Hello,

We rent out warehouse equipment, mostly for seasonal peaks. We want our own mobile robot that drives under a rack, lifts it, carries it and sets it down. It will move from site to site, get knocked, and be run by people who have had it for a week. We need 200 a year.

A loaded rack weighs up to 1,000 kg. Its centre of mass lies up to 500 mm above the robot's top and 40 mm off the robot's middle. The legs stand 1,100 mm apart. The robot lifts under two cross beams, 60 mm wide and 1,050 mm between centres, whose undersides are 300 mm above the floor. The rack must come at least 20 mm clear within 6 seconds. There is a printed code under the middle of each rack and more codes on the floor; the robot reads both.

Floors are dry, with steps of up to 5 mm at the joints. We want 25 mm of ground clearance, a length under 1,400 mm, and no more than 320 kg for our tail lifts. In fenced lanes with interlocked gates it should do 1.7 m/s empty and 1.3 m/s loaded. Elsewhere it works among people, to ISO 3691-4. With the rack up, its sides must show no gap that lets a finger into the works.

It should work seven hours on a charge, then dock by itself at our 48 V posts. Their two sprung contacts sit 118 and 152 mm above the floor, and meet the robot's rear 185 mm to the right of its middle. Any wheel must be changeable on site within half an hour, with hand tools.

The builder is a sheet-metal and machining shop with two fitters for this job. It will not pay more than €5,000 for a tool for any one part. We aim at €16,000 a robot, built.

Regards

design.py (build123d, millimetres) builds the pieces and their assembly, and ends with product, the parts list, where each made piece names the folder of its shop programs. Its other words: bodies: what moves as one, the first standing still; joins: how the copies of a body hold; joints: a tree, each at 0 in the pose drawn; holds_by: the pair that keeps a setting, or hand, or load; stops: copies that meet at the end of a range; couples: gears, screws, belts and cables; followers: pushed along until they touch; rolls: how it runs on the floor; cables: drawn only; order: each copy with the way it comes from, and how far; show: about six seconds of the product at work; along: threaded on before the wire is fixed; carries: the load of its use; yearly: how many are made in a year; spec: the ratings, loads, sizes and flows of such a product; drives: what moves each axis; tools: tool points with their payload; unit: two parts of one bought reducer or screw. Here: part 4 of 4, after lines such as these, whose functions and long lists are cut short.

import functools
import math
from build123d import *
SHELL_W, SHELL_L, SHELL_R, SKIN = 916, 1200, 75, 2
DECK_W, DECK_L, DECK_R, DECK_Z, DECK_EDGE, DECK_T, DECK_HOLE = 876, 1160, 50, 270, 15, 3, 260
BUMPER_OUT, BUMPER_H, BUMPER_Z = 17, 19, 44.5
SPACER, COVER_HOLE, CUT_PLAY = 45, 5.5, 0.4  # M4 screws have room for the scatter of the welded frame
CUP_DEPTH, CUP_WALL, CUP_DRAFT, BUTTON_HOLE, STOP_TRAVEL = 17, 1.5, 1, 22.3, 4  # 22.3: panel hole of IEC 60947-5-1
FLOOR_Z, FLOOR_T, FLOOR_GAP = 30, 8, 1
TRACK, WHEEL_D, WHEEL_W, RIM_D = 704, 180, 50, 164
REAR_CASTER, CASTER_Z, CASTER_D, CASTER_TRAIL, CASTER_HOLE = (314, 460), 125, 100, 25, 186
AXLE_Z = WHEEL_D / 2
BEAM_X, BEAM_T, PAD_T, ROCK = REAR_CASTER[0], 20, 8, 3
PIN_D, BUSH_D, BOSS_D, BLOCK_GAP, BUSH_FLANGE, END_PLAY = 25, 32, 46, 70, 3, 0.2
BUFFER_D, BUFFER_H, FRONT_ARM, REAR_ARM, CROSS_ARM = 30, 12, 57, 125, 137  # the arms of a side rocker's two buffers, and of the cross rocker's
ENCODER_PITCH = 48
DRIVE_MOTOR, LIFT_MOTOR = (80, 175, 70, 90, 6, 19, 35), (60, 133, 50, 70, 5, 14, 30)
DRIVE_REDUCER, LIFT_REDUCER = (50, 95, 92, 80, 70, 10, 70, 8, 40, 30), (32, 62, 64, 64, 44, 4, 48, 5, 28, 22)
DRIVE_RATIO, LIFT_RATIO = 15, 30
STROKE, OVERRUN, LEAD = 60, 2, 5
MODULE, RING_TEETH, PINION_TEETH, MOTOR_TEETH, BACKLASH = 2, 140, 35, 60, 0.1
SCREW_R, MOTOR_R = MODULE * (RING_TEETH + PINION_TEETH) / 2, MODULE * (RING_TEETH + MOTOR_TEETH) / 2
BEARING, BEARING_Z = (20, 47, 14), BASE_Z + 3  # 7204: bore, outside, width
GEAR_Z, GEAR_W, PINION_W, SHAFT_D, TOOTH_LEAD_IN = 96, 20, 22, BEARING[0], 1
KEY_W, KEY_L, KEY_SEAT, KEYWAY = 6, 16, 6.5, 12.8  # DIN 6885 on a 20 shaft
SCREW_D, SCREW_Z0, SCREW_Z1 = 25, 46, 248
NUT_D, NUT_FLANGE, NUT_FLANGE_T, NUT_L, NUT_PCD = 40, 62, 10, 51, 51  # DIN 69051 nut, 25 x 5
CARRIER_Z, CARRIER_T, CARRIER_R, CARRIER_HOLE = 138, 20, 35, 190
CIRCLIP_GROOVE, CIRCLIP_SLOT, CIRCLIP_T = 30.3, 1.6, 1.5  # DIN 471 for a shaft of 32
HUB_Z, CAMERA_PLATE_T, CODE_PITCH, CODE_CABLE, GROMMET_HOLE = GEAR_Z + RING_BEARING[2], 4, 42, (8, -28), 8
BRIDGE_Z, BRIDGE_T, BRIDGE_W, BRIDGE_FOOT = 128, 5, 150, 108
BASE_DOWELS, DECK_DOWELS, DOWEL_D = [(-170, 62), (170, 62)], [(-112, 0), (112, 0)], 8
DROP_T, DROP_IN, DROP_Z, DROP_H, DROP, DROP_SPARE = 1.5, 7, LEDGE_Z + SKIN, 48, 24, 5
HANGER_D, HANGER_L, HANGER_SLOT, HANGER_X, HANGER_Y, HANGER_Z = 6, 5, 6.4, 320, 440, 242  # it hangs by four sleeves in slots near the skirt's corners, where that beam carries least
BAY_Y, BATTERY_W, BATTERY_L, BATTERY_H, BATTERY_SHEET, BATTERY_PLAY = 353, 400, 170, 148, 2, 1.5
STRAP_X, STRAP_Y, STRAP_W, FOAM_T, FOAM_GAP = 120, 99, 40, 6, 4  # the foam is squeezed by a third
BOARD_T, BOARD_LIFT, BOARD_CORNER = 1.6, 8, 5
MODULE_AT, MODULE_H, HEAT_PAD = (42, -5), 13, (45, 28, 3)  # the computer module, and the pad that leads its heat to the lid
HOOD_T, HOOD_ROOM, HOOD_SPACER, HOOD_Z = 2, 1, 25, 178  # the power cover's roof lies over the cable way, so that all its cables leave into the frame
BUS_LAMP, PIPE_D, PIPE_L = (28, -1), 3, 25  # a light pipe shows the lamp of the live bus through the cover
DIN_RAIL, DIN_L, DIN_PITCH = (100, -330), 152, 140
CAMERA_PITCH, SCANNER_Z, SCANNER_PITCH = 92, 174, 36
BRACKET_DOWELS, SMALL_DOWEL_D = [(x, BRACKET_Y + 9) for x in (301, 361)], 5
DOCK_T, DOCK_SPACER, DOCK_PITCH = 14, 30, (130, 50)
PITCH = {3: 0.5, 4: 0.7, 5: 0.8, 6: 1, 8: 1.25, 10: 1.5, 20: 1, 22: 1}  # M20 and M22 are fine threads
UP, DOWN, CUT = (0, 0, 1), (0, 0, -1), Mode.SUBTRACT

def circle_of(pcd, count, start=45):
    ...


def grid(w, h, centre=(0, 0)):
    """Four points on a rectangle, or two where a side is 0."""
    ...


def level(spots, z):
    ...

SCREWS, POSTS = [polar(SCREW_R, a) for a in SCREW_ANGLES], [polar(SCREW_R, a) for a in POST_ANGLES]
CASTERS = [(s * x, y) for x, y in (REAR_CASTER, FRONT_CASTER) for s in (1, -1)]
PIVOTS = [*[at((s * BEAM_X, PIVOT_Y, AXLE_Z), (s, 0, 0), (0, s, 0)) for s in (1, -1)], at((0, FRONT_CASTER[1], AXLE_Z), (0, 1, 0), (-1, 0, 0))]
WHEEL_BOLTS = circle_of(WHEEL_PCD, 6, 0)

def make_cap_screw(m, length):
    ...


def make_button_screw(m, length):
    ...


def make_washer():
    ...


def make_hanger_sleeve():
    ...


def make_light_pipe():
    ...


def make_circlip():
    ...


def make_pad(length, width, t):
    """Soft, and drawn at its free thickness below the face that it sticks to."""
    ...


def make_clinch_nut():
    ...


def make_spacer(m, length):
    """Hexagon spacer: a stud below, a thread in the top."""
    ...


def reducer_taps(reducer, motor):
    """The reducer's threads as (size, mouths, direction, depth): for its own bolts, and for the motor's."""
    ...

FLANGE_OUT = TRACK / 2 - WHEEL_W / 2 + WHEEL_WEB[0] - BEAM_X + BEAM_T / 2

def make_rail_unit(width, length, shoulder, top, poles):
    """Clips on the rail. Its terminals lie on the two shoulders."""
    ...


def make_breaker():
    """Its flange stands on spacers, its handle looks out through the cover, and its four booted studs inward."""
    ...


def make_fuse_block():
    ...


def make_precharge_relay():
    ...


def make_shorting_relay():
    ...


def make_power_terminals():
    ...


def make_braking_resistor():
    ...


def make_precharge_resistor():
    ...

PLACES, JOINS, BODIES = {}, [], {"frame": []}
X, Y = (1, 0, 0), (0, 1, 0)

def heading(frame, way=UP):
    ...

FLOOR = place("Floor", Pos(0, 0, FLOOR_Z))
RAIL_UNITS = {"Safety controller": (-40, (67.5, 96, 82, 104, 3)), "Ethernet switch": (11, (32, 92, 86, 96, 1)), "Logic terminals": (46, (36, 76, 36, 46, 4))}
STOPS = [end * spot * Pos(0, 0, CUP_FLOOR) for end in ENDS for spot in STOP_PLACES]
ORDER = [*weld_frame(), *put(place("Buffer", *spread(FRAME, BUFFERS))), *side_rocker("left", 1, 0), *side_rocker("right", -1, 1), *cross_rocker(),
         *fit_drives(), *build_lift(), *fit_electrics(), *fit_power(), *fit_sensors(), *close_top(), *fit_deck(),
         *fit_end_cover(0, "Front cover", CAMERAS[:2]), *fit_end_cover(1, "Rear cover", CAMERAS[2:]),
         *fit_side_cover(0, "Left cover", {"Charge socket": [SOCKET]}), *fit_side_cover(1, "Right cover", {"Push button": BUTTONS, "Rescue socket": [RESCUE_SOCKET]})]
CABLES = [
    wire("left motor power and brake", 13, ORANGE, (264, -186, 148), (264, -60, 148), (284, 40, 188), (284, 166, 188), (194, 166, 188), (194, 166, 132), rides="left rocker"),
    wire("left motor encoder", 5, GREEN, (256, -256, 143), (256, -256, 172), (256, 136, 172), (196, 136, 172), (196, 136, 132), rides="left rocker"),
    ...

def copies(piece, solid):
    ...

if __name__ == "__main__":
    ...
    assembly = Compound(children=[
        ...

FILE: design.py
        *copies("Precharge resistor", make_precharge_resistor()),  # Precharge resistor
        *copies("Precharge relay", make_precharge_relay()),  # Precharge relay
        *copies("Shorting relay", make_shorting_relay()),  # Shorting relay
        *copies("Braking resistor", make_braking_resistor()),  # Braking resistor
        *copies("Clinch nut", make_clinch_nut()),  # Clinch nut
        *copies("Hanger sleeve", make_hanger_sleeve()),  # Hanger sleeve
        *copies("Light pipe", make_light_pipe()),  # Light pipe
        *copies("Circlip", make_circlip()),  # Circlip
        *copies("Washer", make_washer()),  # Washer
        *copies("Safety controller", make_rail_unit(*RAIL_UNITS["Safety controller"][1])),  # Safety controller
        *copies("Ethernet switch", make_rail_unit(*RAIL_UNITS["Ethernet switch"][1])),  # Ethernet switch
        *copies("Breaker", make_breaker()),  # Breaker
        *copies("Fuse block", make_fuse_block()),  # Fuse block
        *copies("Logic terminals", make_rail_unit(*RAIL_UNITS["Logic terminals"][1])),  # Logic terminals
        *copies("Power terminals", make_power_terminals()),  # Power terminals
        *copies("Foam pad", make_pad(STRAP_W, BATTERY_L - 20, FOAM_T)),  # Foam pad
        *copies("Thermal pad", make_pad(*HEAT_PAD)),  # Thermal pad
        *copies("Spacer M3x8", make_spacer(3, 8)),  # Spacer M3x8
        *copies("Spacer M3x25", make_spacer(3, HOOD_SPACER)),  # Spacer M3x25
        *copies("Spacer M4x30", make_spacer(4, 30)),  # Spacer M4x30
        *copies("Spacer M4x45", make_spacer(4, 45)),  # Spacer M4x45
        *copies("Screw M3x6", make_cap_screw(3, 6)),  # Screw M3x6
        *copies("Screw M3x8", make_cap_screw(3, 8)),  # Screw M3x8
        *copies("Screw M3x12", make_cap_screw(3, 12)),  # Screw M3x12
        *copies("Screw M4x8", make_cap_screw(4, 8)),  # Screw M4x8
        *copies("Screw M4x10", make_cap_screw(4, 10)),  # Screw M4x10
        *copies("Screw M4x16", make_cap_screw(4, 16)),  # Screw M4x16
        *copies("Screw M5x12", make_cap_screw(5, 12)),  # Screw M5x12
        *copies("Screw M5x16", make_cap_screw(5, 16)),  # Screw M5x16
        *copies("Screw M5x20", make_cap_screw(5, 20)),  # Screw M5x20
        *copies("Screw M5x45", make_cap_screw(5, 45)),  # Screw M5x45
        *copies("Screw M6x12", make_cap_screw(6, 12)),  # Screw M6x12
        *copies("Screw M6x16", make_cap_screw(6, 16)),  # Screw M6x16
        *copies("Screw M6x20", make_cap_screw(6, 20)),  # Screw M6x20
        *copies("Screw M6x30", make_cap_screw(6, 30)),  # Screw M6x30
        *copies("Screw M8x16", make_cap_screw(8, 16)),  # Screw M8x16
        *copies("Screw M8x25", make_cap_screw(8, 25)),  # Screw M8x25
        *copies("Screw M8x30", make_cap_screw(8, 30)),  # Screw M8x30
        *copies("Screw M8x35", make_cap_screw(8, 35)),  # Screw M8x35
        *copies("Screw M8x45", make_cap_screw(8, 45)),  # Screw M8x45
        *copies("Screw M10x25", make_cap_screw(10, 25)),  # Screw M10x25
        *copies("Button screw M4x8", make_button_screw(4, 8)),  # Button screw M4x8
        *copies("Button screw M4x12", make_button_screw(4, 12)),  # Button screw M4x12
        *copies("Button screw M5x8", make_button_screw(5, 8)),  # Button screw M5x8
        *copies("Button screw M5x12", make_button_screw(5, 12)),  # Button screw M5x12
        *copies("Button screw M8x16", make_button_screw(8, 16)),  # Button screw M8x16
        *copies("Button screw M8x20", make_button_screw(8, 20)),  # Button screw M8x20
    ])


# ======== The product
S235, S355, DC01, GEAR_STEEL = "mild steel S235", "structural steel S355", "steel DC01", "case-hardening steel 16MnCr5"
AL5052, AL6061 = "aluminium 5052-H32", "aluminium 6061-T6"
WHITE, DARK, FRAME_BLACK, DRIVE_GREY, BLACKENED = "#f2f2f4 paint", "#37333a paint", "#222225 paint", "#4a4d52 paint", "blackened steel"


def made(material, finish, *names):
    return {name: {"folder": name.lower().replace(" ", "_"), "material": material, "finish": finish} for name in names}


def bought(name, finish, grams, material="steel", threads=()):
    return {"bought": name, "finish": finish, "material": material, "grams": grams, **({"threads": list(threads)} if threads else {})}


def threads(m, mouths, way, length, male=False):
    return [{"male": male, "d": m, "pitch": PITCH[m], "from": list(p), "to": [a + b * length for a, b in zip(p, way)]} for p in mouths]


def spacer(m, length, grams):
    return bought(f"hexagon spacer M{m} x {length}, male-female", "zinc steel", grams,
                  threads=threads(m, [(0, 0, 0)], DOWN, m + 2, True) + threads(m, [(0, 0, length)], DOWN, min(3 * m, length - 2)))


def housing_threads(reducer, motor):
    return [thread for taps in reducer_taps(reducer, motor) for thread in threads(*taps)]


def hinge(name, on, moves, spot, axis, **more):
    return {"name": name, "type": "hinge", "on": on, "moves": moves, "at": list(spot), "axis": list(axis), **more}


DRIVE_SERVO = "brushless servo motor 48 V 1 kW 3000 rpm 3.2 N m, 80 flange, with 24 V brake and encoder"
LIFT_SERVO = "brushless servo motor 48 V 400 W 3000 rpm 1.27 N m, 60 flange, with 24 V brake and absolute encoder"
WHEEL_GEARBOX = f"right-angle wheel reducer {DRIVE_RATIO}:1, 150 N m, sealed, with output bearings for 6 kN"
LIFT_GEARBOX = f"right-angle planetary reducer {LIFT_RATIO}:1, 50 N m"
BALL_SCREW, CASTER = f"ball screw {SCREW_D} x {LEAD} with flanged nut and wipers, end machined, flange tapped", f"twin-wheel swivel castor {CASTER_D} mm, polyurethane, 500 kg, plate 135 x 110 with holes at 105 x 80"
SCREW_BEARING, GEAR_BEARING = "angular-contact ball bearing 7204-2RS, 20 x 47 x 14", "ball bearing 61820-2RS, 100 x 125 x 13"
STOP = "emergency stop switch 22 mm, short body, two NC contacts, 24 V"
PANEL_THREAD = threads(22, [(0, 0, 0)], DOWN, 13, True)
SIDES = (("left", 1), ("right", -1))

product = {
    "name": "Under-ride lifting robot, 1000 kg",
    "yearly": 200,
    "pieces": {
        **made(S355, FRAME_BLACK, "Floor", "Main web", "Bulkhead", "Outrigger", "Gusset"),
        **made(S235, FRAME_BLACK, "Sill", "End plate", "Scanner bracket", "Motor bridge"),
        **made(S355, DRIVE_GREY, "Side beam", "Cross beam", "Caster pad", "Pivot boss"),
        **made(S355, BLACKENED, "Pivot block", "Wide pivot block", "Carrier"),
        **made(S235, "zinc steel", "Keeper", "Bearing cap", "Bearing retainer"),
        **made(S355, "zinc steel", "Post cap", "Stop cap"),
        **made(DC01, "zinc steel", "Limit flag", "Battery tray", "Battery strap"),
        **made("steel C45", BLACKENED, "Bearing housing", "Pinion sleeve"),
        **made(GEAR_STEEL, "steel", "Pivot pin", "Guide post", "Pinion", "Motor gear"),
        **made("alloy steel 42CrMo4", BLACKENED, "Ring gear"),
        **made("phosphor bronze", "bronze", "Pivot bush", "Guide bush"),
        **made(AL6061, "aluminium", "Wheel hub", "Lift base", "Gear hub", "Controller case"),
        **made(AL5052, "aluminium", "Controller lid", "Tray packing"),
        **made("TPU", "#1c1c1e plastic", "Tyre"),
        **made(S235, DARK, "Deck rim"),
        **made(DC01, DARK, "Drop skirt"),
        **made(S355, DARK, "Deck skin", "Deck skirt", "Deck well", "Well flange", "Short rib", "Slant rib", "Mid rib", "Long rib"),
        **made(AL5052, WHITE, "Front cover", "Rear cover", "End ledge", "Left cover", "Right cover"),
        **made(AL5052, DARK, "Top tray", "Service hatch", "Scanner guard", "Camera plate", "Well liner"),
        **made("aluminium 6063-T6", "aluminium", "Bumper rail"),
        **made("aluminium 6063-T6", WHITE, "Ledge lip"),
        **made("acrylic", "clear", "Well window"),
        **made("acrylic", "#bff4fb plastic", "Light lens"),
        **made("acrylic", "#101012 plastic", "Camera pane"),
        **made("ABS", "#2a2a2d plastic", "Antenna window", "Vent strip", "Scanner bezel", "Stop cup"),
        **made("ABS V0", "#2a2a2d plastic", "Power cover"),
        **made("acetal (POM)", "#2c6b3c plastic", "Contact block"),
        **made("brass C360", "brass", "Contact bar"),
        **made("FR4", "green", "Controller board", "Power board"),
        "Drive motor": bought(DRIVE_SERVO, "black paint", 2900),
        "Drive motor rotor": bought(DRIVE_SERVO, "steel", 900),
        "Drive reducer": bought(WHEEL_GEARBOX, "aluminium", 3700, "aluminium", housing_threads(DRIVE_REDUCER, DRIVE_MOTOR) + threads(4, level(grid(ENCODER_PITCH, 0), -DRIVE_REDUCER[3]), UP, 10)),
        "Drive reducer input": bought(WHEEL_GEARBOX, "steel", 300),
        "Drive reducer output": bought(WHEEL_GEARBOX, "steel", 1450, threads=threads(8, level(WHEEL_BOLTS, FLANGE_OUT), DOWN, 16)),
        "Lift motor": bought(LIFT_SERVO, "black paint", 1350),
        "Lift motor rotor": bought(LIFT_SERVO, "steel", 400),
        "Lift reducer": bought(LIFT_GEARBOX, "aluminium", 1200, "aluminium", housing_threads(LIFT_REDUCER, LIFT_MOTOR)),
        "Lift reducer input": bought(LIFT_GEARBOX, "steel", 120),
        "Lift reducer output": bought(LIFT_GEARBOX, "steel", 400, threads=threads(8, [(0, 0, BRIDGE_Z - GEAR_Z - 0.2)], DOWN, 15)),
        "Screw bearing outer": bought(SCREW_BEARING, "steel", 75),
        "Screw bearing inner": bought(SCREW_BEARING, "steel", 35),
        "Ring bearing outer": bought(GEAR_BEARING, "steel", 190),
        "Ring bearing inner": bought(GEAR_BEARING, "steel", 120),
        "Ball screw": bought(BALL_SCREW, "steel", 620, threads=threads(20, [(0, 0, 0)], UP, BEARING_Z - SCREW_Z0 + 2, True)),
        "Ball nut": bought(BALL_SCREW, "steel", 400, threads=threads(6, level(circle_of(NUT_PCD, 4), 0), DOWN, NUT_FLANGE_T)),
        "Locknut": bought("bearing locknut KM4, M20 x 1, self-locking", BLACKENED, 20, threads=threads(20, [(0, 0, 0)], DOWN, 6)),
        "Key": bought(f"parallel key DIN 6885 A {KEY_W} x {KEY_W} x {KEY_L}", "steel", 4),
        "Dowel": {"bought": f"ISO2338 {DOWEL_D}x20"},
        "Small dowel": {"bought": f"ISO2338 {SMALL_DOWEL_D}x12"},
        "Circlip": bought(f"circlip DIN 471, {BUSH_D} x {CIRCLIP_T}", BLACKENED, 4, "spring steel"),
        "Hanger sleeve": bought(f"spacer sleeve {HANGER_D} x {HANGER_L} for M4", "brass", 0.6, "brass"),
        "Light pipe": bought(f"panel light pipe {PIPE_D} x {PIPE_L}", "clear", 0.2, "PC"),
        "Washer": bought("washer ISO 7093 for M8", "zinc steel", 6),
        "Foam pad": bought(f"self-adhesive EPDM foam tape {STRAP_W} x {FOAM_T}", "black rubber", 5, "foam EPDM"),
        "Thermal pad": bought(f"self-adhesive thermal gap pad, {HEAT_PAD[2]} thick, 3 W/mK", "#7d93b8 plastic", 10, "silicone rubber"),
        "Clinch nut": {"bought": "CLINCH M4"},
        "Wheel encoder": bought("contactless magnetic safety encoder, two channels sin/cos, PL d, 24 V", "black plastic", 45, "aluminium"),
        "Caster plate": bought(CASTER, "zinc steel", 1100),
        "Caster fork": bought(CASTER, BLACKENED, 700),
        "Caster wheels": bought(CASTER, "#1c1c1e plastic", 1300, "polyurethane on steel"),
        "Buffer": bought(f"stop buffer {BUFFER_D} x {BUFFER_H} with M8 stud", "black rubber", 22, "polyurethane", threads(8, [(0, 0, 0)], DOWN, FLOOR_T, True)),
        "Grommet": bought(f"grommet for a hole of {GROMMET_HOLE} in {CAMERA_PLATE_T} mm plate", "black rubber", 1, "rubber EPDM"),
        "Battery": bought("LiFePO4 battery pack 48 V 40 Ah, 80 A, 160 A for 10 s, with BMS protection, thermistors, fuse and wake input", "#2d4f8a paint", 22000),
        "Servo drive": bought("servo drive 48 V, 25 A rated, 75 A peak, CANopen, STO, quick-stop and brake-release inputs, brake output, braking chopper", "black paint", 450, "aluminium"),
        "Converter": bought("DC-DC converter 48 V to 24 V, 240 W", "aluminium", 480, "aluminium"),
        "DIN rail": bought(f"DIN rail 35 x 7.5, {DIN_L} long", "zinc steel", 48),
        "Safety controller": bought("safety controller 24 V, PL d, 36 inputs, 16 outputs, speed monitor for two encoders, safe Ethernet", "#e8c21a plastic", 450, "plastic"),
        "Ethernet switch": bought("gigabit Ethernet switch with Wi-Fi client, 10 PoE ports, 24 V", "#55595f paint", 260),
        "Breaker": bought("DC circuit breaker and main switch for a panel, two poles, 80 A, 160 A for 10 s, lockable", "black plastic", 330, "plastic"),
        "Fuse block": bought("covered fuse block, one booted M6 feed stud for 100 A, three 80 V blade fuses of 2, 10 and 25 A", "black plastic", 95, "plastic"),
        "Precharge resistor": bought("aluminium-housed resistor 100 ohm 25 W", "#c9a23a paint", 14, "aluminium"),
        "Precharge relay": bought("DC relay 10 A 80 V, 24 V coil with suppressor", "black plastic", 35, "plastic"),
        "Shorting relay": bought("power relay, four changeover contacts 12 A, 24 V coil with suppressor, flange mounted", "black plastic", 70, "plastic"),
        "Braking resistor": bought("aluminium-housed braking resistor 1.5 ohm 100 W with lead, 2.5 kJ a pulse", "#c9a23a paint", 115, "aluminium"),
        "Logic terminals": bought("terminal block, four ways, bridged in pairs, 6 mm2, 41 A", "#8e9296 plastic", 70, "plastic"),
        "Power terminals": bought("busbar block, two poles of four M6 studs with boots, 150 A", "black plastic", 240, "plastic"),
        "Contactor": bought("sealed DC contactor 100 A, 200 A for a minute, with stud boots, 24 V coil with suppressor and mirror contact", "black plastic", 190, "plastic"),
        "Limit switch": bought("inductive safety sensor, flat, senses 8 mm, two OSSD outputs, PL d, 24 V", "#e8c21a plastic", 35, "plastic"),
        "Depth camera": bought("time-of-flight depth camera with its own processor and a field output, gigabit Ethernet, 24 V 6 W", "#26262b paint", 260, "aluminium"),
        "Code camera": bought("2D code camera with its own decoder and ring light, Ethernet, 24 V 4 W", "black paint", 80, "aluminium"),
        "Scanner": bought("navigation and obstacle lidar 270 degrees, 25 m, not safety-rated, field-select inputs, two field outputs, Ethernet, 24 V 4 W", "#0c0c0e plastic", 180, "plastic", threads(3, level(grid(0, SCANNER_PITCH), 0), UP, 7)),
        "Stop switch": bought(STOP, "black plastic", 25, "plastic", PANEL_THREAD),
        "Stop button": bought(STOP, "#d8232e plastic", 8, "plastic"),
        "Panel nut": bought("panel nut M22 x 1", "black plastic", 2, "plastic", threads(22, [(0, 0, 0)], DOWN, 5)),
        "Push button": bought("push button 22 mm with ring light, two contacts, 24 V", "stainless steel", 30, threads=PANEL_THREAD),
        "Charge socket": bought("manual charging socket with flap, two poles 32 A and two pilot pins", "#9a9da3 plastic", 35, "plastic", PANEL_THREAD),
        "Rescue socket": bought("24 V inlet with flap and blocking diode, two poles, 10 A", "#9a9da3 plastic", 35, "plastic", PANEL_THREAD),
        "Speaker": bought("speaker 8 ohm 5 W, 50 mm", "black plastic", 70, "plastic"),
        "Antenna": bought("flat Wi-Fi antenna, self-adhesive", "black plastic", 5, "plastic"),
        "LED strip": bought("RGB LED strip 24 V 3 W, self-adhesive", "white plastic", 6, "plastic"),
        "Safety edge": bought("safety edge 19 x 17, 8.2 kohm, formed to the corners", "black rubber", 300, "rubber EPDM"),
        "Spacer M3x8": spacer(3, BOARD_LIFT, 1.5),
        "Spacer M3x25": spacer(3, HOOD_SPACER, 5),
        "Spacer M4x30": spacer(4, DOCK_SPACER, 9),
        "Spacer M4x45": spacer(4, SPACER, 14),
        **{name: {"bought": "ISO4762 " + name.split()[-1]} for name in PLACES if name.startswith("Screw M")},
        **{name: {"bought": "ISO7380 " + name.split()[-1]} for name in PLACES if name.startswith("Button screw")},
    },
    "bodies": BODIES,
    "joins": JOINS,

    "joints": [
        {"name": "lift", "type": "slide", "on": "frame", "moves": "deck", "at": [0, 0, CARRIER_Z], "axis": [0, 0, 1], "range": [-OVERRUN, STROKE + OVERRUN]},
        {"name": "drop skirt", "type": "slide", "on": "deck", "moves": "drop skirt", "at": [0, 0, HANGER_Z], "axis": [0, 0, 1], "range": [-DROP, DROP_SPARE]},
        *[hinge(f"screw {k + 1}", "frame", f"screw {k + 1}", (*spot, GEAR_Z), UP) for k, spot in enumerate(SCREWS)],
        hinge("ring gear", "frame", "ring gear", (0, 0, GEAR_Z), UP),
        hinge("motor gear", "frame", "motor gear", (0, -MOTOR_R, GEAR_Z), UP),
        hinge("lift rotor", "frame", "lift rotor", PLACES["Lift motor"][0].position, X),
        *[hinge(name, "frame", name, pivot.position, heading(pivot), range=[-ROCK, ROCK], holds_by="load")
          for name, pivot in zip(("left rocker", "right rocker", "cross rocker"), PIVOTS)],
        *[hinge(f"{side} wheel", f"{side} rocker", f"{side} wheel", (s * TRACK / 2, 0, AXLE_Z), X) for side, s in SIDES],
        *[hinge(f"{side} rotor", f"{side} rocker", f"{side} rotor", motor.position, Y) for (side, _), motor in zip(SIDES, PLACES["Drive motor"])],
        *[joint for n, ((x, y), on) in enumerate(zip(CASTERS, ("left rocker", "right rocker", "cross rocker", "cross rocker")), 1) for joint in (
            hinge(f"caster {n} swivel", on, f"caster {n} fork", (x, y, CASTER_Z - 10), UP),
            hinge(f"caster {n} roll", f"caster {n} fork", f"caster {n} wheels", (x, y + CASTER_TRAIL, CASTER_D / 2), X))],
        *[{"name": f"stop {n}", "type": "slide", "on": "frame", "moves": f"stop {n}", "at": list(spot.position), "axis": heading(spot, DOWN), "range": [0, STOP_TRAVEL],
           "holds_by": [f"Stop switch-{n}", f"Stop button-{n}"]} for n, spot in enumerate(STOPS, 1)],
    ],
    "stops": [
        {"joint": "lift", "at": -OVERRUN, "between": ["Guide bush-1", "Guide post-1"]},
        {"joint": "lift", "at": STROKE + OVERRUN, "between": ["Guide bush-1", "Stop cap-1"]},
        *[{"joint": "drop skirt", "at": end, "between": ["Hanger sleeve-1", "Deck skirt-1"]} for end in (-DROP, DROP_SPARE)],
        *[{"joint": name, "at": way * ROCK, "between": [beam, f"Buffer-{2 * k + (1 if way > 0 else 2)}"]}
          for k, (name, beam) in enumerate((("left rocker", "Side beam-1"), ("right rocker", "Side beam-2"), ("cross rocker", "Cross beam-1"))) for way in (1, -1)],
    ],
    "followers": [{"joint": "drop skirt", "between": ["Drop skirt-1", "Top tray-1"], "toward": -1}],
    "couples": [  # listed from each driven joint back to its motor; the power runs the other way
        *[{"follows": f"screw {n}", "drive": "lift", "ratio": -360 / LEAD, "between": [f"Ball screw-{n}", f"Ball nut-{n}"], "unit": True} for n in (1, 2, 3)],
        {"follows": "ring gear", "drive": "screw 1", "ratio": -PINION_TEETH / RING_TEETH, "between": ["Ring gear-1", "Pinion-1"]},
        *[{"follows": f"screw {n}", "drive": "ring gear", "ratio": -RING_TEETH / PINION_TEETH, "between": [f"Pinion-{n}", "Ring gear-1"]} for n in (2, 3)],
        {"follows": "motor gear", "drive": "ring gear", "ratio": -RING_TEETH / MOTOR_TEETH, "between": ["Motor gear-1", "Ring gear-1"]},
        {"follows": "lift rotor", "drive": "motor gear", "ratio": LIFT_RATIO, "between": ["Lift reducer input-1", "Lift reducer output-1"], "unit": True},
        *[{"follows": f"{side} rotor", "drive": f"{side} wheel", "ratio": s * DRIVE_RATIO, "between": [f"Drive reducer input-{n}", f"Drive reducer output-{n}"], "unit": True}
          for n, (side, s) in enumerate(SIDES, 1)],
    ],
    # Wheels: 3.2 N m x 15 x 0.9; 3000 rpm / 15 is 1.9 m/s. Lift: 1.27 N m x 17.5 x 0.72 on a 5 mm lead, 5 s a stroke; its drive holds the peak to the reducer's 50 N m
    "drives": [
        *[{"joint": f"{side} wheel", "by": [f"Drive motor-{n}", f"Drive motor rotor-{n}"], "rated": 43, "peak": 129, "speed": 1200, "brake": True} for n, (side, _) in enumerate(SIDES, 1)],
        {"joint": "lift", "by": ["Lift motor-1", "Lift motor rotor-1"], "rated": 20000, "peak": 28000, "speed": 12, "brake": True},
    ],
    "tools": [{"on": "Deck skin-1", "at": [0, 0, DECK_Z], "payload_kg": 1000}],
    # For dry indoor floors, on which polyurethane grips by 0.5. Loaded, each drive wheel carries 3.0 kN, so grip allows 3.0 kN of push, and the motors give 2.9 at their peak.
    #   The frame stands on three pivots. The rated load's centre lies within 50 of the deck's middle up to 600 above it (75 up to 300), and loaded bends are held to 0.5 m/s2.
    #   Within that, no wheel carries under 0.45 kN in a stop. A step of 5 mm asks a grip of 0.32 (0.47 with the load 50 off the middle), and a straight stop 0.30 (0.38)
    "rolls": {"along": [0, -1, 0], "wheels": [["left wheel", "Tyre-1"], ["right wheel", "Tyre-2"], *[[f"caster {n} roll", f"Caster wheels-{n}"] for n in (1, 2, 3, 4)]]},
    "carries": [{"on": ["Deck skin-1"], "newtons": 9810}],
    # 48 V, 80 A (rated running takes 53), 160 A for 10 s (both wheels at their peak take 145), 16 mm2: battery, main switch, power terminals, drive contactor, power board.
    #   From its fuses to the servo drives: 50 A and 10 mm2 for each wheel, 30 A and 4 mm2 for the lift.
    #   Each drive feeds its motor and that motor's brake (orange cable, 4 x 4 + 2 x 1 mm2 for a wheel), and reads its encoder (green cable).
    #   The precharge relay closes for a second before the drive contactor does, and is open otherwise. Its branch, 0.5 mm2, has a 2 A fuse at each end.
    #   Above 60 V, when the battery takes no charge, the wheel drives' choppers switch in the braking resistors: 2.4 kW each, against 1.5 kW and 1.2 kJ of a loaded stop.
    #   Only 16 mm2 leaves the plus bar: every thinner wire starts at a fuse, on the power board or in the fuse block.
    # 48 V, 10 A, 1.5 mm2: logic fuse to the converter. 24 V, 10 A from there to the logic terminals: controller, safety controller, Ethernet switch, the drives' logic and brakes.
    #   With the battery dead, 24 V at the rescue socket feeds these terminals. The brake release button then frees the wheels for pushing.
    #   The shorting relay's break contacts join the lift motor's phases whenever its drive is off. Only while the fourth contact shows that, brake release held with reset
    #   opens the lift's brake: the rated load's 0.34 N m drives 3 to 4 A through the windings, and the deck sinks at about 0.7 mm/s.
    # Charging, 20 A, 4 mm2, through the charging fuse: the controller closes the dock's contactor once docked. The safety controller closes the manual socket's
    #   only while the plug bridges the pilot pins, which part first, and keeps the drives off meanwhile. Dock and socket are dead otherwise.
    # Safety controller (yellow cables): four stops, two safety edges, both wheel encoders, both limit switches, pilot pins, mirror contacts, reset and brake release come in.
    #   Scanners and depth cameras are not safety-rated, so among people it holds the speed to 0.3 m/s and stops on the edges. It allows more only in a fenced zone
    #   (ISO 3691-4), while the plant's safe telegram says that the gates are shut: 1.9 m/s with the deck down, 1.5 with it up, and 0.3 with neither switch on.
    #   The field outputs of the scanners, and of the cameras, which see what lies under the scan plane, stop it too. It selects the scanners' fields by speed, direction and deck:
    #   2.3 m at 1.9 m/s; with the deck up, as wide as the rack and with its legs left out; under 0.3 m/s, one that passes between a rack's legs.
    #   A stop is of category 1: the drives brake on their motors at 1.2 m/s2 (70 N m a wheel, 1.5 m from full speed; 1.6 where dust leaves a grip of 0.35), and the encoders watch the ramp.
    #   At standstill, or at once if the ramp is missed, it drops the torque-off inputs and the drive contactor, and the holding brakes close.
    # Controller (grey cables): power button, lights, speaker, and from the safety controller the limit switches' states and the wheels' counts; CAN (violet) runs on through the drives to the battery.
    #   The power button's second contact wakes the battery. Both buses have a TVS array at their socket, and a plug fits only sockets that have its pin-out.
    # Ethernet switch (green cables, with power): three depth cameras, two code cameras, two scanners, the controller; the antennas end on it.
    # All cores of a cable are drawn as one; its plugs, lugs and ties, and the edge guards where it passes a plate, are left off
    "cables": CABLES,
    "order": ORDER,
    "show": [{"move": {"roll": 500}, "seconds": 1.2}, {"move": {"lift": STROKE}, "seconds": 1.5}, {"light": True, "seconds": 0.3}, {"move": {"roll": 1300}, "seconds": 1.4},
             {"move": {"lift": 0}, "seconds": 1.3}, {"move": {"roll": 0}, "seconds": 1.5}],
    "spec": {"grams": 289000, "size": [SHELL_W + 2 * BUMPER_OUT, SHELL_L + 2 * BUMPER_OUT, DECK_Z], "volts": 48, "run_hours": 7},
}
